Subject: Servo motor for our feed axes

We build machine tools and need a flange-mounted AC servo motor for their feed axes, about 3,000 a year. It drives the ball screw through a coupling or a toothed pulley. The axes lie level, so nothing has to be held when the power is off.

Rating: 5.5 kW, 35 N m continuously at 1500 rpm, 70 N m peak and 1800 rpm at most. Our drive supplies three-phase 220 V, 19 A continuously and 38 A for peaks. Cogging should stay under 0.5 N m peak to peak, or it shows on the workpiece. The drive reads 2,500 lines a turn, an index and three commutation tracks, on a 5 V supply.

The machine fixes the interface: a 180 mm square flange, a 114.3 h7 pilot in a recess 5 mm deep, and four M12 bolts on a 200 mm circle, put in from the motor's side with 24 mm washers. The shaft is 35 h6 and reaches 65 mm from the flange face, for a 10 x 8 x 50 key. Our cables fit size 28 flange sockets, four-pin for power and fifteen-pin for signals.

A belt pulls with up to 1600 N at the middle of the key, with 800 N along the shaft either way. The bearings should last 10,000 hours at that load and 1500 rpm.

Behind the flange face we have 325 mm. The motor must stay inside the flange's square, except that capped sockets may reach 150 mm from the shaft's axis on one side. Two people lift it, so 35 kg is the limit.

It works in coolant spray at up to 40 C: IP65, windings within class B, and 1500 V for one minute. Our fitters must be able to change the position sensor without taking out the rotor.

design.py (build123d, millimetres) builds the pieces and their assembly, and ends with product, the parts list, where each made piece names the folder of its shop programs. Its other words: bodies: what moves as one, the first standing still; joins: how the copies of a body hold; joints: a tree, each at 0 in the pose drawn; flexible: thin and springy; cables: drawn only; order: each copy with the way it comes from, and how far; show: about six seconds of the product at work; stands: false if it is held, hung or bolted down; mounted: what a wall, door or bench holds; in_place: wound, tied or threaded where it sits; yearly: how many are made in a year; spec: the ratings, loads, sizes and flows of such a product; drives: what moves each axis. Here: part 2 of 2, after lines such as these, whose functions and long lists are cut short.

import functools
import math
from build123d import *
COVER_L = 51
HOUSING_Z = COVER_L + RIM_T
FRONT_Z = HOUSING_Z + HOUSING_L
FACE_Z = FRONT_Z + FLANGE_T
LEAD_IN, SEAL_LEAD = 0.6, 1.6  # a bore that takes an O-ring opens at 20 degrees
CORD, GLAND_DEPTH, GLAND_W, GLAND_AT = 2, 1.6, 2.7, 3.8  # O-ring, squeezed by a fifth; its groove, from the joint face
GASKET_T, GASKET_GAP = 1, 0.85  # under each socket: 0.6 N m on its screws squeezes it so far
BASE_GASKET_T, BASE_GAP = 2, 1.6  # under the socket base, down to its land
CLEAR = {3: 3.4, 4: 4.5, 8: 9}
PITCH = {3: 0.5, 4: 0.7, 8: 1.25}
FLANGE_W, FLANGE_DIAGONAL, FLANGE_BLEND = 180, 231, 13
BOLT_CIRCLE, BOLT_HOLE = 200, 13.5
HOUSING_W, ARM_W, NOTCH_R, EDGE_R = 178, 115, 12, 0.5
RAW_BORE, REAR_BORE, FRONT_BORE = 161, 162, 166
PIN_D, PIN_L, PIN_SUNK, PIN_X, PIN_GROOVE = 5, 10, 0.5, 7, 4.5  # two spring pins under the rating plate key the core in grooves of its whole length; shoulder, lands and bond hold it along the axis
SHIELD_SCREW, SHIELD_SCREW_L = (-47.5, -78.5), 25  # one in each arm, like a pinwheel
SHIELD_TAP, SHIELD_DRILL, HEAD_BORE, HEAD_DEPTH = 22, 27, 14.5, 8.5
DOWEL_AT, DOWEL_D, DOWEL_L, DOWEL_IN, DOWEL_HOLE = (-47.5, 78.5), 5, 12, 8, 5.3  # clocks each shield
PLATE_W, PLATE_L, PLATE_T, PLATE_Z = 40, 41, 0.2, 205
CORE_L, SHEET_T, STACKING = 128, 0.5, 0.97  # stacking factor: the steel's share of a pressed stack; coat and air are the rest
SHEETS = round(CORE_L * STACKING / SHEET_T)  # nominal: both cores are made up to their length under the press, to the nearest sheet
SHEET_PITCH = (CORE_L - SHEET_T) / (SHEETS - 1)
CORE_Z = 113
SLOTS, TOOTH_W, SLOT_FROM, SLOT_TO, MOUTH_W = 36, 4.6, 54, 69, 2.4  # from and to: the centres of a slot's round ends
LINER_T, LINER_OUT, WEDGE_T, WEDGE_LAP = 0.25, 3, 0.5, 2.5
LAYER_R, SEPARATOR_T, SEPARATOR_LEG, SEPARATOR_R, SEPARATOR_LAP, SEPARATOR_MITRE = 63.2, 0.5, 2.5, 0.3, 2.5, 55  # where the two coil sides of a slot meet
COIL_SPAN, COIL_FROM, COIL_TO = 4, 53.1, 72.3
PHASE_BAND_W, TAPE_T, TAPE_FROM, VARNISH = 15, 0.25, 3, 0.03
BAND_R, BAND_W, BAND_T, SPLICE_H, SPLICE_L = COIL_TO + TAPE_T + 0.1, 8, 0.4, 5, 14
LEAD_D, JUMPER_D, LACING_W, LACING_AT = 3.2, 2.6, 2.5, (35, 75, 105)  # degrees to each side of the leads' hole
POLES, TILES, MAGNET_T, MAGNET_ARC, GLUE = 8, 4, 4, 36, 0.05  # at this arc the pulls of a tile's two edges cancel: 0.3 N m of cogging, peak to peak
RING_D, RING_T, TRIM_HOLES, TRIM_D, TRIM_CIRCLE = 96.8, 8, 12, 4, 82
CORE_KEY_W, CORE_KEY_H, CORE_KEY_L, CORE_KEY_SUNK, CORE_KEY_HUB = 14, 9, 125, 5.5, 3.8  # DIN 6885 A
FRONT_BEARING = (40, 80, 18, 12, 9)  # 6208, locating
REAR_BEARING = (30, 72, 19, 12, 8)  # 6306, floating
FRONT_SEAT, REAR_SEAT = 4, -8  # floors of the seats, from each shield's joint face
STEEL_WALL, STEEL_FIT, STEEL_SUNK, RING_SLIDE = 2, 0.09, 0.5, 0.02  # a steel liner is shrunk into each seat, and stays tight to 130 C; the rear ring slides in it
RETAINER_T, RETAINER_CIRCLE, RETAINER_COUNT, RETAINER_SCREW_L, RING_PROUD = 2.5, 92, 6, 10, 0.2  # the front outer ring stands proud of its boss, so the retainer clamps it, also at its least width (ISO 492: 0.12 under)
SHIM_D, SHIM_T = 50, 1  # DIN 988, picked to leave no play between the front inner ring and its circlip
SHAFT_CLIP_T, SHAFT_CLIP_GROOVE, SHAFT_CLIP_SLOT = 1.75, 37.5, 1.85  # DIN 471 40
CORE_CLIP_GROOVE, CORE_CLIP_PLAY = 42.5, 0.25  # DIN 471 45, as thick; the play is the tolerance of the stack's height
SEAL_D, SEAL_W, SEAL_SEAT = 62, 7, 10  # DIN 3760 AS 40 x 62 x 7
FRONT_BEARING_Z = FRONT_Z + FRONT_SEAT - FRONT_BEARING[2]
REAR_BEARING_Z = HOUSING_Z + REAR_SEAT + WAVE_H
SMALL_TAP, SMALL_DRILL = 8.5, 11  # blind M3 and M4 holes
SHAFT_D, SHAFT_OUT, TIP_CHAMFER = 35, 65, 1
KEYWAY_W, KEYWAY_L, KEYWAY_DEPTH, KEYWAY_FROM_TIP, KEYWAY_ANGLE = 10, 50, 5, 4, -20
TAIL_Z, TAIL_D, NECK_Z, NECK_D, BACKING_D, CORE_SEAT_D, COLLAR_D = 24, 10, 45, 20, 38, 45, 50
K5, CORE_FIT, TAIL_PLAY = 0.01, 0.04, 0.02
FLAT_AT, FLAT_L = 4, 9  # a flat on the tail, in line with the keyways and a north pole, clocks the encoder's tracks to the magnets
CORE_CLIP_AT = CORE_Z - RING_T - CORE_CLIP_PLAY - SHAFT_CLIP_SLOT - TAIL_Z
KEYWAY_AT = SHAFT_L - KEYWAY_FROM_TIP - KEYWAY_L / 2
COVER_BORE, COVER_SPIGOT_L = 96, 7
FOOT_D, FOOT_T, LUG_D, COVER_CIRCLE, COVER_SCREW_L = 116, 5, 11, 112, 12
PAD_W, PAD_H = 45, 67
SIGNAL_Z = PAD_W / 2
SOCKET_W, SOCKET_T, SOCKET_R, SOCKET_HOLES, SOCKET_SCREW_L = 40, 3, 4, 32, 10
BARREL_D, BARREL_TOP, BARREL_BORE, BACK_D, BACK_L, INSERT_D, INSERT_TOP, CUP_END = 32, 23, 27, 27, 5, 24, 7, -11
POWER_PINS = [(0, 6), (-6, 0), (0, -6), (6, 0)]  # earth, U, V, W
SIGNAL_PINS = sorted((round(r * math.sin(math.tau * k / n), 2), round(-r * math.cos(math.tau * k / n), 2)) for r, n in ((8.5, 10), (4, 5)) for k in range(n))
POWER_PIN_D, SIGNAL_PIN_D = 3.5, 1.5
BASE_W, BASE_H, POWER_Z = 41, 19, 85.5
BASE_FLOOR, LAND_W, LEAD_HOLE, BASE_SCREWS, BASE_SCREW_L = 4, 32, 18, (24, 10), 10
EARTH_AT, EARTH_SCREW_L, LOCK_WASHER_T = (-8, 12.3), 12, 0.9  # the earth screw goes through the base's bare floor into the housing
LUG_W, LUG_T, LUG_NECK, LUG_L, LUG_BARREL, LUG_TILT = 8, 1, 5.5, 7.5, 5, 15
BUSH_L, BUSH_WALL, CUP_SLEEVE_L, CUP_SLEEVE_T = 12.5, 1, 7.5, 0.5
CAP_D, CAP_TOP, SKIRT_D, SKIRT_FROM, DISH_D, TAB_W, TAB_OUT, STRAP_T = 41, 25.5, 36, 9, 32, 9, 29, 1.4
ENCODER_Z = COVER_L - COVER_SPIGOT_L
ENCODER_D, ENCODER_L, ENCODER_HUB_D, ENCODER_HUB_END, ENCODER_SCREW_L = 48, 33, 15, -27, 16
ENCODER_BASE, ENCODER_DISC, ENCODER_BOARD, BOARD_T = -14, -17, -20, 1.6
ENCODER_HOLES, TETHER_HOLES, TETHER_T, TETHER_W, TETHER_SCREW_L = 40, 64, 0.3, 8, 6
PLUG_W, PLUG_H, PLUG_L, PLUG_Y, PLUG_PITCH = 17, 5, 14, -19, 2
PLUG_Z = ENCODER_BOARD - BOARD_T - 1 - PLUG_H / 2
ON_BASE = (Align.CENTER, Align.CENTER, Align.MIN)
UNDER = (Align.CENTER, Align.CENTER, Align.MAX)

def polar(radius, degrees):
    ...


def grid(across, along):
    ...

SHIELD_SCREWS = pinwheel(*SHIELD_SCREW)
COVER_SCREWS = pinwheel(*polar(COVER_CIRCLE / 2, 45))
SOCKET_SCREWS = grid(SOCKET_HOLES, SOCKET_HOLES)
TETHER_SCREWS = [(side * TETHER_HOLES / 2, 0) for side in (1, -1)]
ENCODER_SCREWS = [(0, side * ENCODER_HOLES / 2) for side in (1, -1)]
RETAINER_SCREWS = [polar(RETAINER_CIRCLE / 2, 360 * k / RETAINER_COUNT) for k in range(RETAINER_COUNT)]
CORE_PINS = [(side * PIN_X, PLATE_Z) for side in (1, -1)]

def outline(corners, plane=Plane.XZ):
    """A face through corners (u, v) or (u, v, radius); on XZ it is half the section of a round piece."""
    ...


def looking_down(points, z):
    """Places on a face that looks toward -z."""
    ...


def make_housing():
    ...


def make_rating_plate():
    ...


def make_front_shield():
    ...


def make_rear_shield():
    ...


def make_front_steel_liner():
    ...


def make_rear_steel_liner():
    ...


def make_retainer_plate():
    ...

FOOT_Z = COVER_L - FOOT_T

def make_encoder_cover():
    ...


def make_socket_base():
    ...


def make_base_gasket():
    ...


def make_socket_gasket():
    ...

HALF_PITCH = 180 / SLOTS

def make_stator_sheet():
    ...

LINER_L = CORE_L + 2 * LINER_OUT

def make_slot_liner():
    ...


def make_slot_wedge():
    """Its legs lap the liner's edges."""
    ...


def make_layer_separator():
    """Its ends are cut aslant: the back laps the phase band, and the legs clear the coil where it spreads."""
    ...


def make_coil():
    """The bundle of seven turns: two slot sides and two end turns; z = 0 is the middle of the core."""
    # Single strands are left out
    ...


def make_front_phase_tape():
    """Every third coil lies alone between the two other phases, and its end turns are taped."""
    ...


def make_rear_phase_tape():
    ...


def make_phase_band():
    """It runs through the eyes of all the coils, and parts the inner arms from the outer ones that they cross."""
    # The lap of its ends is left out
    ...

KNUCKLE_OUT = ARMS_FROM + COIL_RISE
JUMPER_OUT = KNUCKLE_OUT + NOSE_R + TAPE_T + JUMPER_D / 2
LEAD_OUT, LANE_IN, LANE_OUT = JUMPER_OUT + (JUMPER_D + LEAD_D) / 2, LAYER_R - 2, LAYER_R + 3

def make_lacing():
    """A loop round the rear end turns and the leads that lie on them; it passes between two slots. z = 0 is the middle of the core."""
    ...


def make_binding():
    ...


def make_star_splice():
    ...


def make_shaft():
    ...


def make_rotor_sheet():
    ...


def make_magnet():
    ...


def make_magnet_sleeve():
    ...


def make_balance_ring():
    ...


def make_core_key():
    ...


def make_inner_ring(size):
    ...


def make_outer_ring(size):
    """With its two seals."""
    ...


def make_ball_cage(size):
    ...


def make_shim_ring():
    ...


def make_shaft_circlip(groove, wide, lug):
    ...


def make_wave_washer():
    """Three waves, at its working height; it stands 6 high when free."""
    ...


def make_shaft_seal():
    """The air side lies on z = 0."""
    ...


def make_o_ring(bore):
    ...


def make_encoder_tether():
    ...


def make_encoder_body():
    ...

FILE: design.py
def make_encoder_hub():
    """With its glass disc of 2500 lines."""
    r, shoulder, floor = ENCODER_HUB_D / 2, NECK_Z - ENCODER_Z, TAIL_Z - 1 - ENCODER_Z
    with BuildPart() as hub:
        revolve(outline([
            (TAIL_D / 2, shoulder), (r, shoulder), (r, ENCODER_DISC + 2), (r + 3, ENCODER_DISC + 2), (r + 3, ENCODER_DISC + 0.5), (ENCODER_D / 2 - 5, ENCODER_DISC + 0.5),
            (ENCODER_D / 2 - 5, ENCODER_DISC - 0.5), (r, ENCODER_DISC - 0.5), (r, ENCODER_HUB_END), (CLEAR[4] / 2, ENCODER_HUB_END), (CLEAR[4] / 2, floor), (TAIL_D / 2, floor),
        ]), Axis.Z)
        with Locations((FLAT_AT + TAIL_PLAY, 0, floor)):  # the flat in its bore, at the edge of track U
            Box(TAIL_D / 2 - FLAT_AT, TAIL_D - 2, FLAT_L, align=(Align.MIN, Align.CENTER, Align.MIN))
    return hub.part


def make_encoder_board():
    under = ENCODER_BOARD - BOARD_T
    with BuildPart() as board:
        with Locations((0, 0, ENCODER_BOARD)):
            Cylinder(ENCODER_D / 2 - 1.2, BOARD_T, align=UNDER)
            Hole(ENCODER_HUB_D / 2 + 1)
            with Locations((0, 16)):
                Box(8, 6, 1.5, align=ON_BASE)
        with Locations((14.5, 3, under), (-14.5, 3, under)):  # two line drivers
            Box(4, 10, 1.6, align=UNDER)
        with Locations((0, PLUG_Y + 1, under)):  # keyed header
            Box(PLUG_W + 2, 8, PLUG_H + 2, align=UNDER)
        with Locations((0, PLUG_Y - PLUG_L / 2 + 3, PLUG_Z)):
            Box(PLUG_W + 0.1, PLUG_L, PLUG_H + 0.1, mode=Mode.SUBTRACT)
            with Locations((4, 0, -PLUG_H / 2)):
                Box(2.1, PLUG_L, 1.3, mode=Mode.SUBTRACT)
        with BuildSketch(Plane.XZ.offset(3 - PLUG_Y)):  # lead-in
            with Locations((0, PLUG_Z)):
                Rectangle(PLUG_W + 1, PLUG_H + 1)
        extrude(amount=-0.5, taper=45, mode=Mode.SUBTRACT)
    return board.part


def make_encoder_cap():
    r, top = ENCODER_D / 2, ENCODER_BASE + 2
    with BuildPart() as cap:
        revolve(outline([(r, top), (r, -ENCODER_L, 2), (4.5, -ENCODER_L), (4.5, 1 - ENCODER_L), (r - 1, 1 - ENCODER_L, 1), (r - 1, top)]), Axis.Z)
        with Locations((0, -r, PLUG_Z)):
            Box(PLUG_W + 3, 10, PLUG_H + 3, mode=Mode.SUBTRACT)
    return cap.part


def make_encoder_plug():
    with BuildPart() as plug:
        Box(PLUG_W, PLUG_L, PLUG_H)
        chamfer(plug.edges().group_by(Axis.Y)[-1], LEAD_IN)
        with Locations((4, -1, -PLUG_H / 2)):  # key
            Box(2, PLUG_L - 2, 1.2)
        with Locations((0, 1 - PLUG_L / 2)):  # collar to grip it by
            Box(PLUG_W + 2, 2, PLUG_H + 2)
    return plug.part


# ---------------------------------------------------------------- sockets; z = 0 is the underside of the flange


def make_socket_shell():
    with BuildPart() as shell:
        with BuildSketch():
            RectangleRounded(SOCKET_W, SOCKET_W, SOCKET_R)
        extrude(amount=SOCKET_T)
        chamfer(shell.edges().group_by(Axis.Z)[-1], 0.3)
        with Locations(*SOCKET_SCREWS):
            Hole(CLEAR[3] / 2)
        revolve(outline([(0, -BACK_L), (BACK_D / 2, -BACK_L, 0.5), (BACK_D / 2, 1), (BARREL_D / 2, 1), (BARREL_D / 2, BARREL_TOP, 0.8), (0, BARREL_TOP)]), Axis.Z)
        Hole(INSERT_D / 2)
        with Locations((0, 0, INSERT_TOP)):
            Cylinder(BARREL_BORE / 2, BARREL_TOP, align=ON_BASE, mode=Mode.SUBTRACT)
            with Locations((0, BARREL_BORE / 2)):  # key for the plug
                Box(2.5, 2.5, BARREL_TOP - INSERT_TOP - 2, align=ON_BASE)
    return shell.part


def make_socket_insert(pins, diameter):
    with BuildPart() as insert:
        with BuildSketch(Plane.XY.offset(-BACK_L)):
            Circle(INSERT_D / 2)
            with Locations(*pins):
                Circle(diameter / 2, mode=Mode.SUBTRACT)
        extrude(amount=BACK_L + INSERT_TOP)
    return insert.part


def make_socket_pin(diameter):
    """With its solder cup."""
    r = diameter / 2
    with BuildPart() as pin:
        revolve(outline([(0, BARREL_TOP - 4), (r, BARREL_TOP - 4, 0.8 * r), (r, -BACK_L), (1.3 * r, -BACK_L), (1.3 * r, CUP_END), (0.9 * r, CUP_END), (0.9 * r, CUP_END + 4), (0, CUP_END + 4)]), Axis.Z)
        with Locations((-0.3 * r, 0, CUP_END)):  # open at one side
            Box(diameter, 2 * diameter, 3.5, align=(Align.MAX, Align.CENTER, Align.MIN), mode=Mode.SUBTRACT)
    return pin.part


def make_dust_cap():
    under, grip = CAP_TOP - STRAP_T, 0.975 * BARREL_D / 2
    loop = (CAP_TOP - SOCKET_T) / 2
    with BuildPart() as cap:
        with BuildSketch(Plane.XY.offset(under)) as top:  # rim and pull tab
            Circle(CAP_D / 2)
            with Locations((-TAB_OUT / 2, 0)):
                SlotOverall(TAB_OUT, TAB_W)
            fillet(top.vertices().filter_by(lambda v: 1 < abs(v.Y) and abs(math.hypot(v.X, v.Y) - CAP_D / 2) < 0.01), 4)
        extrude(amount=STRAP_T)
        with BuildSketch(Plane.XY.offset(SOCKET_T)):  # the ring that stays on the barrel
            Circle(SKIRT_D / 2 + 0.5)
            Circle(grip, mode=Mode.SUBTRACT)
        extrude(amount=STRAP_T)
        with BuildSketch(Plane.XZ):  # strap
            with Locations((TAB_OUT - loop - 0.5, SOCKET_T + loop)):
                Circle(loop)
                Circle(loop - STRAP_T, mode=Mode.SUBTRACT)
                Rectangle(2 * loop, 2 * loop, align=(Align.MAX, Align.CENTER), mode=Mode.SUBTRACT)
        extrude(amount=TAB_W / 2 + 0.5, both=True)
        revolve(outline([(0, BARREL_TOP), (grip, BARREL_TOP), (grip, SKIRT_FROM + 0.6), (grip + 0.6, SKIRT_FROM), (SKIRT_D / 2 - 1, SKIRT_FROM), (SKIRT_D / 2 - 0.5, under), (0, under)]), Axis.Z)
        with Locations((0, 0, CAP_TOP)):
            Cone(DISH_D / 2 - 1, DISH_D / 2, 0.8, align=UNDER, mode=Mode.SUBTRACT)
    return cap.part


# ---------------------------------------------------------------- screws and small parts


def shank(size, length):
    return [(size / 2, 0), (size / 2, 0.5 - length), (size / 2 - 0.45, -length), (0, -length)]


def make_cap_screw(size, length):
    head, key = {4: (7, 3), 8: (13, 6)}[size]
    with BuildPart() as screw:
        revolve(outline([(0, size), (head / 2 - size / 10, size), (head / 2, 0.9 * size), (head / 2, 0), *shank(size, length)]), Axis.Z)
        with BuildSketch(Plane.XY.offset(size)):
            RegularPolygon(key / 2, 6, major_radius=False)
        extrude(amount=-0.55 * size, mode=Mode.SUBTRACT)
    return screw.part


def make_pan_screw(size, length, washer=0, teeth=0):
    """washer: the thickness of a captive one, 7 across; teeth: under its rim."""
    head, height = {3: (5.6, 2.4), 4: (8, 3.1)}[size]
    top = washer + height
    seat = [(head / 2, washer), (3.5, washer), (3.5, 0)] if washer else [(head / 2, 0)]
    with BuildPart() as screw:
        revolve(outline([(0, top), (head / 2, top, 0.55 * height), *seat, *shank(size, length)]), Axis.Z)
        for plane in (Plane.XZ, Plane.YZ):  # cross recess
            extrude(outline([(-0.55 * size, top), (-0.15 * size, top - 0.7 * height), (0.15 * size, top - 0.7 * height), (0.55 * size, top)], plane), amount=0.12 * size, both=True, mode=Mode.SUBTRACT)
        if teeth:
            with PolarLocations(3.3, teeth):
                Box(1.4, 0.3, 0.3, rotation=(45, 0, 0), mode=Mode.SUBTRACT)
    return screw.part


def make_sleeving(bore, wall, length):
    with BuildPart() as tube:
        Cylinder(bore / 2 + wall, length, align=UNDER)
        Hole(bore / 2)
    return tube.part


def make_dowel():
    with BuildPart() as dowel:
        Cylinder(DOWEL_D / 2 + 0.005, DOWEL_L, align=ON_BASE)
        chamfer(dowel.edges().filter_by(GeomType.CIRCLE), 0.4)
    return dowel.part


def make_core_pin():
    """As it sits; it is 5.5 across when free."""
    with BuildPart() as pin:
        Cylinder(PIN_D / 2 + 0.005, PIN_L, align=UNDER)
        chamfer(pin.edges().filter_by(GeomType.CIRCLE), 1, 0.4, reference=pin.faces().filter_by(GeomType.CYLINDER)[0])
        Hole(PIN_D / 2 - 1)
        Box(PIN_D, 0.3, 2 * PIN_L, rotation=(0, 0, 45), align=(Align.MIN, Align.CENTER, Align.CENTER), mode=Mode.SUBTRACT)
    return pin.part


def make_lock_washer():
    with BuildPart() as washer:
        Cylinder(3.8, LOCK_WASHER_T, align=ON_BASE)
        Hole(2.05)
        with Locations((3, 0)):
            Box(3, 0.3, 3, rotation=(30, 0, 0), mode=Mode.SUBTRACT)
    return washer.part


LUG_THROAT = Plane(origin=(LUG_NECK, 0, LUG_BARREL / 2), x_dir=(0, 1, 0), z_dir=(polar(1, LUG_TILT)[0], 0, polar(1, LUG_TILT)[1]))


def make_earth_lug():
    """The barrel is bent up; the lead leaves toward +x."""
    with BuildPart() as lug:
        with BuildSketch():
            Circle(LUG_W / 2)
            Rectangle(LUG_NECK + 1.5, LUG_BARREL - 1, align=(Align.MIN, Align.CENTER))
            Circle(2.15, mode=Mode.SUBTRACT)
        extrude(amount=LUG_T)
        with BuildSketch(LUG_THROAT):
            Circle(LUG_BARREL / 2)
            Circle(LEAD_D / 2, mode=Mode.SUBTRACT)
        extrude(amount=LUG_L)
    return lug.part


# ---------------------------------------------------------------- places

STRIP_Y = -HOUSING_W / 2
ON_STRIP = Location((0, STRIP_Y, POWER_Z), (90, 0, 0))
POWER = ON_STRIP * Pos(0, 0, BASE_H + GASKET_GAP)
SIGNAL = Location((0, -PAD_H - GASKET_GAP, SIGNAL_Z), (90, 0, 0))
ENCODER = Pos(0, 0, ENCODER_Z)
EARTH = ON_STRIP * Pos(*EARTH_AT, BASE_FLOOR)
CORE_MID = CORE_Z + CORE_L / 2
SLOT_ANGLES = [-90 + 360 / SLOTS * k for k in range(SLOTS)]
TAPED = range(2, SLOTS, 3)
SHEET_LEVELS = [CORE_Z + k * SHEET_PITCH for k in range(SHEETS)]
STAR_ANGLE, STAR_R, STAR_Z = 50, BAND_R + BAND_T + SPLICE_H / 2, CORE_MID - KNUCKLE_OUT + BAND_W / 2
ROTOR = Rot(0, 0, KEYWAY_ANGLE)

if __name__ == "__main__":
    stator_sheet, liner, wedge, separator, coil = make_stator_sheet(), make_slot_liner(), make_slot_wedge(), make_layer_separator(), make_coil()
    rotor_sheet, magnet, ring, binding, dowel = make_rotor_sheet(), make_magnet(), make_balance_ring(), make_binding(), make_dowel()
    shell, cap, gasket, power_pin, signal_pin = make_socket_shell(), make_dust_cap(), make_socket_gasket(), make_socket_pin(POWER_PIN_D), make_socket_pin(SIGNAL_PIN_D)
    shield_screw, cover_screw, base_screw = make_cap_screw(8, SHIELD_SCREW_L), make_cap_screw(4, COVER_SCREW_L), make_cap_screw(4, BASE_SCREW_L)
    front_tape, rear_tape, phase_band, lacing = make_front_phase_tape(), make_rear_phase_tape(), make_phase_band(), make_lacing()
    core_pin = make_core_pin()
    lock_washer, cup_sleeve = make_lock_washer(), make_sleeving(1.26 * POWER_PIN_D, CUP_SLEEVE_T, CUP_SLEEVE_L)
    socket_screw, tether_screw = make_pan_screw(3, SOCKET_SCREW_L, washer=0.5, teeth=12), make_pan_screw(3, TETHER_SCREW_L)
    phasing_screw, retainer_screw = make_pan_screw(3, TETHER_SCREW_L, washer=0.5), make_cap_screw(4, RETAINER_SCREW_L)
    assembly = Compound(children=[
        Pos(0, 0, HOUSING_Z) * make_housing(),  # Housing-1
        Pos(0, 0, FRONT_Z) * make_front_shield(),  # Front shield-1
        Pos(0, 0, HOUSING_Z) * make_rear_shield(),  # Rear shield-1
        Location() * make_encoder_cover(),  # Encoder cover-1
        Location((0, STRIP_Y, PLATE_Z), (90, 0, 0)) * make_rating_plate(),  # Rating plate-1
        *[Pos(*DOWEL_AT, z) * dowel for z in (FRONT_Z - DOWEL_IN, HOUSING_Z + DOWEL_IN - DOWEL_L)],  # Dowel
        *[Pos(x, y, FACE_Z - HEAD_DEPTH) * shield_screw for x, y in SHIELD_SCREWS],  # Shield screw
        *[place * shield_screw for place in looking_down(SHIELD_SCREWS, COVER_L + HEAD_DEPTH)],  # Shield screw
        *[place * cover_screw for place in looking_down(COVER_SCREWS, FOOT_Z)],  # Cover screw
        Pos(0, 0, FRONT_Z - GLAND_AT) * make_o_ring(FRONT_BORE - 2 * CORD),  # Front O-ring-1
        Pos(0, 0, HOUSING_Z + GLAND_AT) * make_o_ring(REAR_BORE - 2 * CORD),  # Rear O-ring-1
        Pos(0, 0, COVER_L - GLAND_AT) * make_o_ring(COVER_BORE - 2 * CORD),  # Cover O-ring-1
        *[Pos(0, 0, z) * stator_sheet for z in SHEET_LEVELS],  # Stator sheet
        *[Location((x, STRIP_Y + PIN_SUNK, z), (90, 0, 0)) * core_pin for x, z in CORE_PINS],  # Core pin
        *[Location((0, 0, CORE_Z - LINER_OUT), (0, 0, a)) * liner for a in SLOT_ANGLES],  # Slot liner
        *[Location((0, 0, CORE_Z - LINER_OUT), (0, 0, a)) * wedge for a in SLOT_ANGLES],  # Slot wedge
        *[Location((0, 0, CORE_MID), (0, 0, a)) * separator for a in SLOT_ANGLES],  # Layer separator
        *[Location((0, 0, CORE_MID), (0, 0, a)) * coil for a in SLOT_ANGLES],  # Coil
        *[Location((0, 0, CORE_MID), (0, 0, SLOT_ANGLES[k])) * front_tape for k in TAPED],  # Front phase tape
        *[Location((0, 0, CORE_MID), (0, 0, SLOT_ANGLES[k])) * rear_tape for k in TAPED],  # Rear phase tape
        *[Pos(0, 0, CORE_MID + side * (LINER_L + PHASE_BAND_W) / 2) * phase_band for side in (1, -1)],  # Phase band
        *[Location((0, 0, CORE_MID), (0, 0, SLOT_ANGLES[0] + side * a)) * lacing for side in (1, -1) for a in LACING_AT],  # Lacing
        *[Pos(0, 0, CORE_MID + side * (KNUCKLE_OUT - BAND_W / 2)) * binding for side in (1, -1)],  # Binding
        Location((*polar(STAR_R, STAR_ANGLE), STAR_Z), (0, 0, STAR_ANGLE)) * make_star_splice(),  # Star splice-1
        ROTOR * Pos(0, 0, TAIL_Z) * make_shaft(),  # Shaft-1
        ROTOR * Pos(CORE_SEAT_D / 2 - CORE_KEY_SUNK, 0, CORE_MID) * make_core_key(),  # Core key-1
        *[ROTOR * Pos(0, 0, z) * rotor_sheet for z in SHEET_LEVELS],  # Rotor sheet
        *[ROTOR * Location((0, 0, CORE_Z + row * CORE_L / TILES), (0, 0, 360 / POLES * k)) * magnet for row in range(TILES) for k in range(POLES)],  # Magnet
        *[ROTOR * Pos(0, 0, z) * ring for z in (CORE_Z + CORE_L, CORE_Z - RING_T)],  # Balance ring
        Pos(0, 0, CORE_MID) * make_magnet_sleeve(),  # Magnet sleeve-1
        Pos(0, 0, FRONT_BEARING_Z) * make_outer_ring(FRONT_BEARING),  # Front bearing outer ring-1
        Pos(0, 0, FRONT_BEARING_Z) * make_ball_cage(FRONT_BEARING),  # Front bearing balls-1
        Pos(0, 0, FRONT_BEARING_Z) * make_inner_ring(FRONT_BEARING),  # Front bearing inner ring-1
        Pos(0, 0, REAR_BEARING_Z) * make_outer_ring(REAR_BEARING),  # Rear bearing outer ring-1
        Pos(0, 0, REAR_BEARING_Z) * make_ball_cage(REAR_BEARING),  # Rear bearing balls-1
        Pos(0, 0, REAR_BEARING_Z) * make_inner_ring(REAR_BEARING),  # Rear bearing inner ring-1
        Pos(0, 0, FRONT_BEARING_Z + STEEL_SUNK) * make_front_steel_liner(),  # Front steel liner-1
        Pos(0, 0, HOUSING_Z + REAR_SEAT) * make_rear_steel_liner(),  # Rear steel liner-1
        Pos(0, 0, FRONT_BEARING_Z - RETAINER_T) * make_retainer_plate(),  # Retainer plate-1
        *[place * retainer_screw for place in looking_down(RETAINER_SCREWS, FRONT_BEARING_Z - RETAINER_T)],  # Retainer screw
        Pos(0, 0, FRONT_Z + FRONT_SEAT) * make_shim_ring(),  # Shim ring-1
        Pos(0, 0, FRONT_Z + FRONT_SEAT + SHIM_T) * make_shaft_circlip(SHAFT_CLIP_GROOVE, 4.4, 6),  # Shaft circlip-1
        Pos(0, 0, TAIL_Z + CORE_CLIP_AT) * make_shaft_circlip(CORE_CLIP_GROOVE, 4.7, 6.7),  # Core circlip-1
        Pos(0, 0, HOUSING_Z + REAR_SEAT) * make_wave_washer(),  # Wave washer-1
        Location((0, 0, FRONT_Z + SEAL_SEAT + SEAL_W), (180, 0, 0)) * make_shaft_seal(),  # Shaft seal-1
        ENCODER * make_encoder_body(),  # Encoder body-1
        ROTOR * ENCODER * make_encoder_hub(),  # Encoder hub-1
        ENCODER * make_encoder_board(),  # Encoder board-1
        ENCODER * make_encoder_cap(),  # Encoder cap-1
        ENCODER * Pos(0, PLUG_Y - PLUG_L / 2 + 3, PLUG_Z) * make_encoder_plug(),  # Encoder plug-1
        ENCODER * make_encoder_tether(),  # Encoder tether-1
        *[Pos(x, y, ENCODER_Z) * tether_screw for x, y in ENCODER_SCREWS],  # Tether screw
        *[place * phasing_screw for place in looking_down(TETHER_SCREWS, ENCODER_Z - TETHER_T)],  # Phasing screw
        ENCODER * Pos(0, 0, ENCODER_HUB_END - LOCK_WASHER_T) * lock_washer,  # Lock washer-1
        ENCODER * Location((0, 0, ENCODER_HUB_END - LOCK_WASHER_T), (180, 0, 0)) * make_cap_screw(4, ENCODER_SCREW_L),  # Encoder screw-1
        ON_STRIP * make_socket_base(),  # Socket base-1
        ON_STRIP * Pos(0, 0, (BASE_GAP - BASE_GASKET_T) / 2) * make_base_gasket(),  # Base gasket-1
        *[ON_STRIP * Pos(x, y, BASE_FLOOR) * base_screw for x, y in grid(*BASE_SCREWS)],  # Base screw
        ON_STRIP * Pos(0, 0, BASE_FLOOR) * make_sleeving(1.025 * LEAD_HOLE - 2 * BUSH_WALL, BUSH_WALL, BUSH_L),  # Lead bush-1
        *[socket * Pos(0, 0, -(GASKET_GAP + GASKET_T) / 2) * gasket for socket in (POWER, SIGNAL)],  # Socket gasket
        POWER * shell,  # Power socket shell-1
        POWER * make_socket_insert(POWER_PINS, POWER_PIN_D),  # Power socket insert-1
        *[POWER * Pos(x, y) * power_pin for x, y in POWER_PINS],  # Power socket pin
        *[POWER * Pos(x, y, -BACK_L - 0.5) * cup_sleeve for x, y in POWER_PINS[1:]],  # Cup sleeve
        SIGNAL * shell,  # Signal socket shell-1
        SIGNAL * make_socket_insert(SIGNAL_PINS, SIGNAL_PIN_D),  # Signal socket insert-1
        *[SIGNAL * Pos(x, y) * signal_pin for x, y in SIGNAL_PINS],  # Signal socket pin
        *[socket * Pos(x, y, SOCKET_T) * socket_screw for socket in (POWER, SIGNAL) for x, y in SOCKET_SCREWS],  # Socket screw
        *[socket * cap for socket in (POWER, SIGNAL)],  # Dust cap
        EARTH * make_earth_lug(),  # Earth lug-1
        EARTH * Pos(0, 0, LUG_T) * lock_washer,  # Lock washer-2
        EARTH * Pos(0, 0, LUG_T + LOCK_WASHER_T) * make_pan_screw(4, EARTH_SCREW_L),  # Earth screw-1
    ])


def copies(piece, count, first=1):
    return [f"{piece}-{k}" for k in range(first, first + count)]


def put(names, way=None, travel=0):
    names = [names] if isinstance(names, str) else names
    return {"put": names, "from": way, "travel": travel} if way else {"put": names}


def stacked(sheets):
    return [put(sheets[0]), *[put(sheet, UP, 2) for sheet in sheets[1:]]]


def lead(d, colour, *points):
    return {"d": d, "finish": f"{colour} plastic", "through": [["frame", list(at), list(way)] for at, way in points]}


def round_turns(radius, degrees, z, way=1):
    """A point of a lead that follows the end turns."""
    return (*polar(radius, degrees), z), (*polar(way, degrees + 90), 0)


def cup(socket, pin):
    return tuple((socket * Pos(*pin, CUP_END + 1)).position), (0, 1, 0)


def phase_lead(colour, pin, side, lane, first):
    """It is laced to the end turns on its way to coil first, on the far side; drawn straight across, before it is laced, it gives the slack for soldering."""
    start, z, level = SLOT_ANGLES[0], CORE_MID - LEAD_OUT, POWER_Z + min(pin[1], -2)
    reach = side * (SLOT_ANGLES[first] - start) % 360
    way = [round_turns(lane, start + side * a, z, side) for a in range(30, round(reach), 30)]
    end = (*polar(lane, SLOT_ANGLES[first]), CORE_MID - JUMPER_OUT + 1), (*polar(side, SLOT_ANGLES[first] + 90), 0.4)
    return lead(LEAD_D, colour, cup(POWER, pin), ((pin[0], -REAR_BORE / 2, level), (0, 1, -0.15 * (level - z))), *way, end)


def earth_lead():
    """It curls once round the base's well, so that the socket can hang aside while the lug is screwed down."""
    mouth, level, curl = EARTH * Location(LUG_THROAT), 11.3, 14.3
    start = (mouth * Pos(0, 0, LUG_L)).position, Plane(mouth).z_dir
    turn = [round_turns(curl, a, level, -1) for a in (0, -60, -125)] + [((-12, -1, level), (0.3, 1, 0)), ((*POWER_PINS[0], level - 1), (1, -0.25, 0))]
    points = [start, *[((ON_STRIP * Pos(at)).position, (Rot(ON_STRIP.orientation) * Pos(way)).position) for at, way in turn]]
    return lead(LEAD_D, "#8fb52a", *points)

def signal_lead(k, colour):
    """One of the loom, with a loop that lets the cover lie beside the motor while the plug is fitted and the encoder is set."""
    across, layer = k // 2 - 3.5, k % 2 - 0.5
    radius, half = 36 + 1.2 * across, 9 + 1.2 * layer
    plug = (-PLUG_PITCH * across, PLUG_Y - PLUG_L + 3, ENCODER_Z + PLUG_Z - PLUG_PITCH * layer), (0, 1, 0)
    return lead(1.1, colour, cup(SIGNAL, SIGNAL_PINS[k]), round_turns(radius, -50, SIGNAL_Z + half), round_turns(radius, -10, SIGNAL_Z + half),
                ((*polar(radius, -10 + math.degrees(half / radius)), SIGNAL_Z), DOWN), round_turns(radius, -10, SIGNAL_Z - half, -1), round_turns(42 + 0.8 * across, -60, SIGNAL_Z - half + 2, -1), plug)


def jumpers(first, radius, z, place):
    """They join the twelve coils of the phase that begins with coil first in series, along the knuckles; the last goes to the star splice."""
    angles = [SLOT_ANGLES[0] + 2 * HALF_PITCH * k for k in range(first, first + SLOTS) if (k - first) % 9 in (0, 1, 5)]  # the third of each nine is reversed
    runs = [[round_turns(radius, a, z) for a in (one, (one + other) / 2, other)] for one, other in zip(angles, angles[1:])]
    tail = [((*polar(radius, angles[-1]), z), (*polar(1, angles[-1] - 60 * place), 0)), ((*polar(STAR_R, STAR_ANGLE + 2 * place), STAR_Z - SPLICE_L / 4), UP)]
    return [lead(JUMPER_D, "white", *points) for points in (*runs, tail)]


UP, DOWN, OUT = [0, 0, 1], [0, 0, -1], [0, -1, 0]
STATOR_SHEETS = copies("Stator sheet", SHEETS)
ROTOR_SHEETS, MAGNETS, CORE_PIN_COPIES = copies("Rotor sheet", SHEETS), copies("Magnet", POLES * TILES), copies("Core pin", len(CORE_PINS))
LINERS, WEDGES, SEPARATORS, COILS = (copies(piece, SLOTS) for piece in ("Slot liner", "Slot wedge", "Layer separator", "Coil"))
FRONT_BEARING_PARTS, REAR_BEARING_PARTS = ([f"{end} bearing {part}-1" for part in ("outer ring", "balls", "inner ring")] for end in ("Front", "Rear"))
ENCODER_PARTS = ["Encoder body-1", "Encoder hub-1", "Encoder board-1", "Encoder cap-1"]
POWER_PARTS = ["Power socket shell-1", "Power socket insert-1", *copies("Power socket pin", len(POWER_PINS))]
CUP_SLEEVES, LACINGS = copies("Cup sleeve", len(POWER_PINS) - 1), copies("Lacing", 2 * len(LACING_AT))
FRONT_TAPES, REAR_TAPES = (copies(f"{end} phase tape", len(TAPED)) for end in ("Front", "Rear"))
SIGNAL_PARTS = ["Signal socket shell-1", "Signal socket insert-1", *copies("Signal socket pin", len(SIGNAL_PINS))]
LINK_Z, FIRST_COILS = CORE_MID - JUMPER_OUT, (15, 18, 21)
WIRE_COLOURS = ["grey", "red", "black", "blue", "green", "yellow", "violet", "orange", "brown", "white", "pink", "blue", "green", "yellow", "brown"]
# Clearance C3 leaves the balls free once the inner rings are tight on the shaft and warmer than the shields
FRONT_6208, REAR_6306 = "deep groove ball bearing 6208-2RS C3, 40 x 80 x 18", "deep groove ball bearing 6306-2RS C3, 30 x 72 x 19"
OPTICAL_ENCODER = "optical incremental encoder 48 mm, hollow shaft 10 with flat, 2500 lines with UVW tracks for 8 poles, 5 V 0.2 A, rated to 120 C"
POWER_SOCKET, SIGNAL_SOCKET = "circular flange socket size 28, 4 pins, 500 V 50 A, IP65", "circular flange socket size 28, 15 pins, 400 V 5 A, IP65"
GLASS_TAPE = "woven glass tape 10 x 0.13, class F, wound half-lapped"
BLACK = "#2b2c2c paint"

product = {
    "name": "AC servo motor, 180 flange, 5.5 kW",
    "yearly": 3000,
    "pieces": {
        "Housing": {"folder": "housing", "material": "aluminium 6063-T6", "finish": BLACK},
        "Front shield": {"folder": "front_shield", "material": "aluminium A356", "finish": BLACK},
        "Rear shield": {"folder": "rear_shield", "material": "aluminium A356", "finish": BLACK},
        "Encoder cover": {"folder": "encoder_cover", "material": "aluminium A380", "finish": BLACK},
        "Socket base": {"folder": "socket_base", "material": "aluminium A380", "finish": BLACK},
        "Front steel liner": {"folder": "front_steel_liner", "material": "structural steel S355", "finish": "bright steel"},
        "Rear steel liner": {"folder": "rear_steel_liner", "material": "structural steel S355", "finish": "bright steel"},
        "Retainer plate": {"folder": "retainer_plate", "material": "steel DC01", "finish": "zinc steel"},
        "Rating plate": {"folder": "rating_plate", "material": "PET", "finish": "white plastic"},
        "Stator sheet": {"folder": "stator_sheet", "material": "electrical steel M400-50A", "finish": "steel"},
        "Slot liner": {"folder": "slot_liner", "material": "PET", "finish": "#e8e2c8 plastic", "flexible": True},
        "Slot wedge": {"folder": "slot_wedge", "material": "PET", "finish": "#b5482a plastic", "flexible": True},
        "Layer separator": {"folder": "layer_separator", "material": "PET", "finish": "#e8e2c8 plastic", "flexible": True},
        "Shaft": {"folder": "shaft", "material": "steel C45", "finish": "bright steel"},
        "Rotor sheet": {"folder": "rotor_sheet", "material": "electrical steel M400-50A", "finish": "steel"},
        "Balance ring": {"folder": "balance_ring", "material": "aluminium 6061-T6", "finish": "aluminium"},
        "Magnet sleeve": {"folder": "magnet_sleeve", "material": "stainless steel 304", "finish": "stainless steel"},
        "Encoder tether": {"folder": "encoder_tether", "material": "stainless spring steel 301", "finish": "stainless steel", "flexible": True},
        "Base gasket": {"folder": "base_gasket", "material": "rubber NBR", "finish": "black rubber"},
        "Socket gasket": {"folder": "socket_gasket", "material": "rubber NBR", "finish": "black rubber"},
        "Coil": {"bought": "enamelled copper winding wire 0.95 mm grade 2, class F, 7 turns of 5 strands", "material": "copper", "finish": "copper", "grams": 93},
        "Front phase tape": {"bought": GLASS_TAPE, "material": "fabric", "finish": "#e8e2c8 fabric", "grams": 0.6},
        "Rear phase tape": {"bought": GLASS_TAPE, "material": "fabric", "finish": "#e8e2c8 fabric", "grams": 0.6},
        "Phase band": {"bought": f"insulating tape of polyester laminate DMD, {PHASE_BAND_W} x {LINER_T}, class F", "material": "PET", "finish": "#e8e2c8 plastic", "grams": 1.8, "flexible": True},
        "Lacing": {"bought": f"braided glass lacing tape {LACING_W} x {BAND_T}", "material": "fabric", "finish": "white fabric", "grams": 0.2},
        "Binding": {"bought": "glass binding tape 8 x 0.4", "material": "fabric", "finish": "#e8e2c8 fabric", "grams": 3},
        "Star splice": {"bought": "insulated crimp splice, 10 mm2", "material": "copper", "finish": "yellow plastic", "grams": 2},
        "Magnet": {"bought": "NdFeB arc magnet N45SH, R48.3 x R44.3 x 32, 36 degrees", "material": "neodymium", "finish": "nickel", "grams": 28},
        "Core key": {"bought": "parallel key DIN6885 A 14 x 9 x 125, steel C45", "material": "steel C45", "finish": "bright steel", "grams": 120},
        "Front bearing outer ring": {"bought": FRONT_6208, "material": "bearing steel 100Cr6", "finish": "bright steel", "grams": 175},
        "Front bearing balls": {"bought": FRONT_6208, "material": "bearing steel 100Cr6", "finish": "bright steel", "grams": 75},
        "Front bearing inner ring": {"bought": FRONT_6208, "material": "bearing steel 100Cr6", "finish": "bright steel", "grams": 120},
        "Rear bearing outer ring": {"bought": REAR_6306, "material": "bearing steel 100Cr6", "finish": "bright steel", "grams": 180},
        "Rear bearing balls": {"bought": REAR_6306, "material": "bearing steel 100Cr6", "finish": "bright steel", "grams": 65},
        "Rear bearing inner ring": {"bought": REAR_6306, "material": "bearing steel 100Cr6", "finish": "bright steel", "grams": 105},
        "Shim ring": {"bought": "shim ring 40 x 50 x 1, steel, DIN 988", "material": "steel", "finish": "bright steel", "grams": 5.5},
        "Shaft circlip": {"bought": "shaft circlip DIN 471 40 x 1.75, groove 37.5 x 1.85", "material": "spring steel", "finish": "blackened spring steel", "grams": 6, "flexible": True},
        "Core circlip": {"bought": "shaft circlip DIN 471 45 x 1.75, groove 42.5 x 1.85", "material": "spring steel", "finish": "blackened spring steel", "grams": 7.5, "flexible": True},
        "Wave washer": {"bought": "wave spring washer for bearing 6306, 71.5 x 61 x 0.8, free height 6, 150 N", "material": "spring steel", "finish": "bright steel", "grams": 7},
        "Shaft seal": {"bought": "rotary shaft seal 40 x 62 x 7, type AS, nbr", "material": "rubber NBR", "finish": "black rubber", "grams": 27},
        "Front O-ring": {"bought": f"ORING {FRONT_BORE - 2 * CORD}x{CORD}"},
        "Rear O-ring": {"bought": f"ORING {REAR_BORE - 2 * CORD}x{CORD}"},
        "Cover O-ring": {"bought": f"ORING {COVER_BORE - 2 * CORD}x{CORD}"},
        "Encoder body": {"bought": OPTICAL_ENCODER, "material": "aluminium", "finish": "aluminium", "grams": 70,
                         "threads": [{"male": False, "d": 3, "pitch": PITCH[3], "from": [x, y, -TETHER_T], "to": [x, y, 1 - TETHER_T - SMALL_TAP]} for x, y in ENCODER_SCREWS]},
        "Encoder hub": {"bought": OPTICAL_ENCODER, "material": "stainless steel", "finish": "stainless steel", "grams": 28},
        "Encoder board": {"bought": OPTICAL_ENCODER, "material": "FR4", "finish": "green plastic", "grams": 8},
        "Encoder cap": {"bought": OPTICAL_ENCODER, "material": "PBT-GF30", "finish": "black plastic", "grams": 7},
        "Encoder plug": {"bought": "keyed crimp plug, 16 ways, 2 mm pitch", "material": "PA6", "finish": "white plastic", "grams": 1},
        "Power socket shell": {"bought": POWER_SOCKET, "material": "zinc", "finish": "black paint", "grams": 62},
        "Power socket insert": {"bought": POWER_SOCKET, "material": "PPS-GF40", "finish": "black plastic", "grams": 8},
        "Power socket pin": {"bought": POWER_SOCKET, "material": "brass", "finish": "gold", "grams": 2.5},
        "Signal socket shell": {"bought": SIGNAL_SOCKET, "material": "zinc", "finish": "black paint", "grams": 62},
        "Signal socket insert": {"bought": SIGNAL_SOCKET, "material": "PPS-GF40", "finish": "black plastic", "grams": 8},
        "Signal socket pin": {"bought": SIGNAL_SOCKET, "material": "brass", "finish": "gold", "grams": 0.5},
        "Dust cap": {"bought": "push-on dust cap with tether for a size 28 socket", "material": "rubber", "finish": "#333434 rubber", "grams": 6},
        "Shield screw": {"bought": f"ISO4762 M8x{SHIELD_SCREW_L}"},
        "Cover screw": {"bought": f"ISO4762 M4x{COVER_SCREW_L}"},
        "Base screw": {"bought": f"ISO4762 M4x{BASE_SCREW_L}"},
        "Retainer screw": {"bought": f"ISO4762 M4x{RETAINER_SCREW_L}"},
        "Encoder screw": {"bought": f"ISO4762 M4x{ENCODER_SCREW_L}"},
        "Tether screw": {"bought": f"ISO7045 M3x{TETHER_SCREW_L}"},
        "Earth screw": {"bought": f"ISO7045 M4x{EARTH_SCREW_L}"},
        "Socket screw": {"bought": f"pan head screw M3 x {SOCKET_SCREW_L} with captive serrated contact washer, cross recess", "material": "steel", "finish": "nickel", "grams": 1,
                         "threads": [{"male": True, "d": 3, "pitch": PITCH[3], "from": [0, 0, 0], "to": [0, 0, -SOCKET_SCREW_L]}]},
        "Phasing screw": {"bought": f"pan head screw M3 x {TETHER_SCREW_L} with captive washer, cross recess, ISO 10644", "material": "steel", "finish": "zinc steel", "grams": 0.8,
                          "threads": [{"male": True, "d": 3, "pitch": PITCH[3], "from": [0, 0, 0], "to": [0, 0, -TETHER_SCREW_L]}]},
        "Lead bush": {"bought": f"silicone sleeving, 16.5 bore, {BUSH_WALL} wall, 4 kV", "material": "silicone", "finish": "#b5482a rubber", "grams": 0.9},
        "Cup sleeve": {"bought": f"silicone insulating sleeve for 4.5 mm, {CUP_SLEEVE_T} wall, 2.5 kV", "material": "silicone", "finish": "black rubber", "grams": 0.1},
        "Core pin": {"bought": f"slotted spring pin {PIN_D} x {PIN_L}, ISO 8752", "material": "spring steel", "finish": "blackened spring steel", "grams": 1},
        "Dowel": {"bought": f"ISO2338 {DOWEL_D}x{DOWEL_L}"},
        "Lock washer": {"bought": "spring lock washer M4, DIN 127 B, 4.1 x 7.6 x 0.9", "material": "spring steel", "finish": "zinc steel", "grams": 0.2},
        "Earth lug": {"bought": "bare crimp ring terminal M4, 4 mm2", "material": "copper, tinned", "finish": "tin", "grams": 1.2},
    },
    "bodies": {
        "frame": ["Housing-1"],
        "rotor": ["Shaft-1", "Core key-1", *ROTOR_SHEETS, *MAGNETS, *copies("Balance ring", 2), "Magnet sleeve-1",
                  *FRONT_BEARING_PARTS[1:], *REAR_BEARING_PARTS[1:], "Shim ring-1", "Shaft circlip-1", "Core circlip-1", "Encoder hub-1", "Lock washer-1", "Encoder screw-1"],
    },
    "joins": [
        *[[a, b, "weld"] for a, b in zip(STATOR_SHEETS, STATOR_SHEETS[1:])],  # six laser seams down the notches in the back
        *[[a, b, "weld"] for a, b in zip(ROTOR_SHEETS, ROTOR_SHEETS[1:])],  # a laser seam down every second nib, laid with the stack pressed on a keyed arbor
        *[[STATOR_SHEETS[k], "Housing-1", how] for k, how in ((SHEETS // 16, "press"), (SHEETS // 2, "glue"), (-SHEETS // 16, "press"))],
        *[[pin, "Housing-1", "press"] for pin in CORE_PIN_COPIES],
        # The impregnating varnish bonds each piece of the winding to all that it touches; one neighbour is named
        *[[liner, STATOR_SHEETS[0], "glue"] for liner in LINERS],
        *[[piece, liner, "glue"] for pieces in (WEDGES, SEPARATORS) for piece, liner in zip(pieces, LINERS)],
        *[[coil, LINERS[(k - COIL_SPAN // 2) % SLOTS], "glue"] for k, coil in enumerate(COILS)],
        *[[tape, COILS[k], "glue"] for tapes in (FRONT_TAPES, REAR_TAPES) for tape, k in zip(tapes, TAPED)],
        *[[band, SEPARATORS[0], "glue"] for band in copies("Phase band", 2)],
        *[[band, tapes[0], "glue"] for band, tapes in zip(copies("Binding", 2), (FRONT_TAPES, REAR_TAPES))],  # each is tied round all the coils before they are varnished
        ["Star splice-1", "Binding-2", "glue"],
        *[[piece, "Shaft-1", "press"] for piece in (*ROTOR_SHEETS, *copies("Balance ring", 2), "Core key-1", "Front bearing inner ring-1", "Rear bearing inner ring-1")],
        # A tile is glued to all the sheets under it, north and south outward in turn; the middle sheet is named
        *[[magnet, ROTOR_SHEETS[(2 * (k // POLES) + 1) * SHEETS // (2 * TILES)], "glue"] for k, magnet in enumerate(MAGNETS)],
        *[["Magnet sleeve-1", ring, "glue"] for ring in copies("Balance ring", 2)],
        *[[dowel, "Housing-1", "press"] for dowel in copies("Dowel", 2)],
        ["Front steel liner-1", "Front shield-1", "press"],
        ["Rear steel liner-1", "Rear shield-1", "press"],
        ["Shaft seal-1", "Front shield-1", "press"],  # its rubber case is 0.3 larger than it is drawn
        ["Rating plate-1", "Housing-1", "glue"],
        ["Encoder plug-1", "Encoder board-1", "press"],  # held by its contacts and a friction latch
        ["Lead bush-1", "Housing-1", "press"],
        *[[sleeve, pin, "press"] for sleeve, pin in zip(CUP_SLEEVES, POWER_PARTS[3:])],
        ["Dust cap-1", "Power socket shell-1", "press"],
        ["Dust cap-2", "Signal socket shell-1", "press"],
        # The screws without a lock or contact washer are set with thread locker, which has no join of its own
    ],
    "joints": [{"name": "shaft", "type": "hinge", "on": "frame", "moves": "rotor", "at": [0, 0, FACE_Z], "axis": UP}],
    "drives": [{"joint": "shaft", "by": ["Stator sheet-1", "Magnet-1"], "rated": 35, "peak": 70, "speed": 1800 * 6, "brake": False}],
    # Supply, from the drive in its cabinet, which also holds the fuses, the overload limit and the stop circuit:
    #   three phases, 220 V, 19 A (38 A peak): power pins 2, 3, 4, by red, yellow and blue leads of 4 mm2, to the winding in star
    #   protective earth: power pin 1, by a green and yellow lead of 4 mm2, to the lug on its own screw, which bonds socket base and housing;
    #     the contact washers of the socket screws bite through the paint of each shell, and bare joint faces and threads bond the other castings
    #   5 V, 0.2 A: signal pins 2 and 3 to the encoder; pin 1 is its screen, pins 4 to 15 return A, B, Z, U, V, W as pairs
    "cables": [
        earth_lead(),
        phase_lead("red", POWER_PINS[1], -1, LANE_IN, FIRST_COILS[2]),
        phase_lead("yellow", POWER_PINS[2], 1, LANE_IN, FIRST_COILS[1]),
        phase_lead("blue", POWER_PINS[3], 1, LANE_OUT, FIRST_COILS[0]),
        *jumpers(FIRST_COILS[0], LAYER_R + 3, LINK_Z + 0.5, -1),
        *jumpers(FIRST_COILS[1], LAYER_R, LINK_Z, 0),
        *jumpers(FIRST_COILS[2], LAYER_R - 3, LINK_Z + 0.5, 1),
        *[signal_lead(k, colour) for k, colour in enumerate(WIRE_COLOURS)],
    ],
    "order": [
        {"group": "stator", "steps": [
            *stacked(STATOR_SHEETS),
            put(LINERS, UP, LINER_L),
            {"put": COILS, "in_place": "wound"},  # wound on a former and fed through the slots' mouths
            put(SEPARATORS, UP, LINER_L + 30),  # each is laid in between its slot's two coil sides
            put(WEDGES, UP, LINER_L + 30),
            {"put": [*FRONT_TAPES, *REAR_TAPES], "in_place": "wound"},  # every third coil is taped before its neighbour is laid
            {"put": copies("Phase band", 2), "in_place": "threaded"},
            {"put": copies("Binding", 2), "in_place": "tied"},
            put("Star splice-1", [*polar(1, STAR_ANGLE), 0], 20),
        ]},
        {"group": "rotor core", "steps": stacked(ROTOR_SHEETS)},
        {"group": "front end", "steps": [
            put("Front shield-1"),
            put("Front steel liner-1", DOWN, 25),
            put(FRONT_BEARING_PARTS, DOWN, 30),
            put("Retainer plate-1", DOWN, 10),
            put(copies("Retainer screw", RETAINER_COUNT), DOWN, 15),
            put("Front O-ring-1", DOWN, 22),
        ]},
        {"group": "rotor", "steps": [
            put("Shaft-1"),
            put("Balance ring-1", DOWN, 230),
            put("Core key-1", [*polar(1, KEYWAY_ANGLE), 0], 35),
            put("@rotor core", DOWN, 220),  # heated to 200 C, it slides down to the ring
            *[put(MAGNETS[row * POLES:(row + 1) * POLES], DOWN, 220) for row in reversed(range(TILES))],
            put("Balance ring-2", DOWN, 95),  # hot too, and held against the core under the press until it grips
            put("Core circlip-1", DOWN, 85),
            put("Magnet sleeve-1", DOWN, 230),
            put(REAR_BEARING_PARTS, DOWN, 60),
            put("@front end", UP, 110),
            put("Shim ring-1", UP, 80),
            put("Shaft circlip-1", UP, 80),
        ]},
        {"group": "rear end", "steps": [
            put("Rear shield-1"),
            put("Rear steel liner-1", UP, 30),
            put("Wave washer-1", UP, 30),
            put("Rear O-ring-1", UP, 16),
            put("Cover O-ring-1", DOWN, 8),
        ]},
        {"group": "encoder", "steps": [put(ENCODER_PARTS), put("Encoder tether-1", UP, 5), put(copies("Tether screw", 2), UP, 10)]},
        {"group": "power socket", "steps": [put(POWER_PARTS), put(CUP_SLEEVES, [0, 1, 0], 8)]},
        {"group": "cover", "steps": [
            put("Encoder cover-1"),
            put("Socket gasket-2", OUT, 10),
            put(SIGNAL_PARTS, OUT, 20),  # with its loom and plug, which go in first
            put(copies("Socket screw", 4, first=5), OUT, 35),
        ]},
        put("Housing-1"),
        put("Dowel-1", UP, 12),
        put("Dowel-2", DOWN, 12),
        put("@stator", UP, 200),  # a jig's blade, set from the dowel, guides its notch, so that the grooves show in the pins' holes
        put(CORE_PIN_COPIES, OUT, 15),  # their tapers draw the core into line; epoxy seals their bores and slits
        # The power wiring is finished while both ends of the housing are open
        put("Base gasket-1", OUT, 10),
        put("Socket base-1", OUT, 10),
        put(copies("Base screw", 4), OUT, 30),
        put("Lead bush-1", OUT, 30),
        put("Earth lug-1", OUT, 20),
        put("Lock washer-2", OUT, 20),
        put("Earth screw-1", OUT, 30),
        put("Socket gasket-1", OUT, 10),
        put("@power socket", OUT, 20),
        put(copies("Socket screw", 4), OUT, 35),
        {"put": LACINGS, "in_place": "tied"},  # threaded with the binding, and drawn tight now that the leads are pulled back and laid
        put("@rotor", UP, 260),
        put(copies("Shield screw", 4), UP, 40),
        put("@rear end", DOWN, 60),
        put(copies("Shield screw", 4, first=5), DOWN, 40),
        put("Shaft seal-1", UP, 75),
        put("@encoder", DOWN, 30),
        put("Lock washer-1", DOWN, 10),
        put("Encoder screw-1", DOWN, 25),  # the shaft is held by its keyway
        put("Encoder plug-1", OUT, 15),
        # Phasing: direct current from U to V locks the rotor; the encoder is read, turned in its slots to the edge of track U, and clamped
        put(copies("Phasing screw", 2), DOWN, 45),
        put("@cover", DOWN, 45),
        put(copies("Cover screw", 4), DOWN, 60),
        put(copies("Dust cap", 2), OUT, 25),
        put("Rating plate-1", OUT, 10),
    ],
    "show": [
        {"move": {"shaft": 90}, "seconds": 0.8},
        {"move": {"shaft": 1170}, "seconds": 2.2, "steady": True},
        {"move": {"shaft": 1260}, "seconds": 0.8},
        {"move": {"shaft": 0}, "seconds": 2.2},
    ],
    "stands": False,
    "mounted": ["Front shield-1"],
    "spec": {
        "grams": 30500,
        "size": [FLANGE_W, None, FACE_Z + SHAFT_OUT],
        "mates": [["Front shield-1", f"PCD {BOLT_CIRCLE}"]],
        "volts": 220,
        "watts": 5500,
        "ip": 65,
        "loads": [
            {"joint": "shaft", "newton_metres": 70},
            {"on": "Shaft-1", "newtons": 1600, "way": [0, 1, 0], "at": [0, 0, TAIL_Z + KEYWAY_AT]},
            {"on": "Shaft-1", "newtons": 800, "way": DOWN, "at": [0, 0, FACE_Z + SHAFT_OUT]},
        ],
    },
}
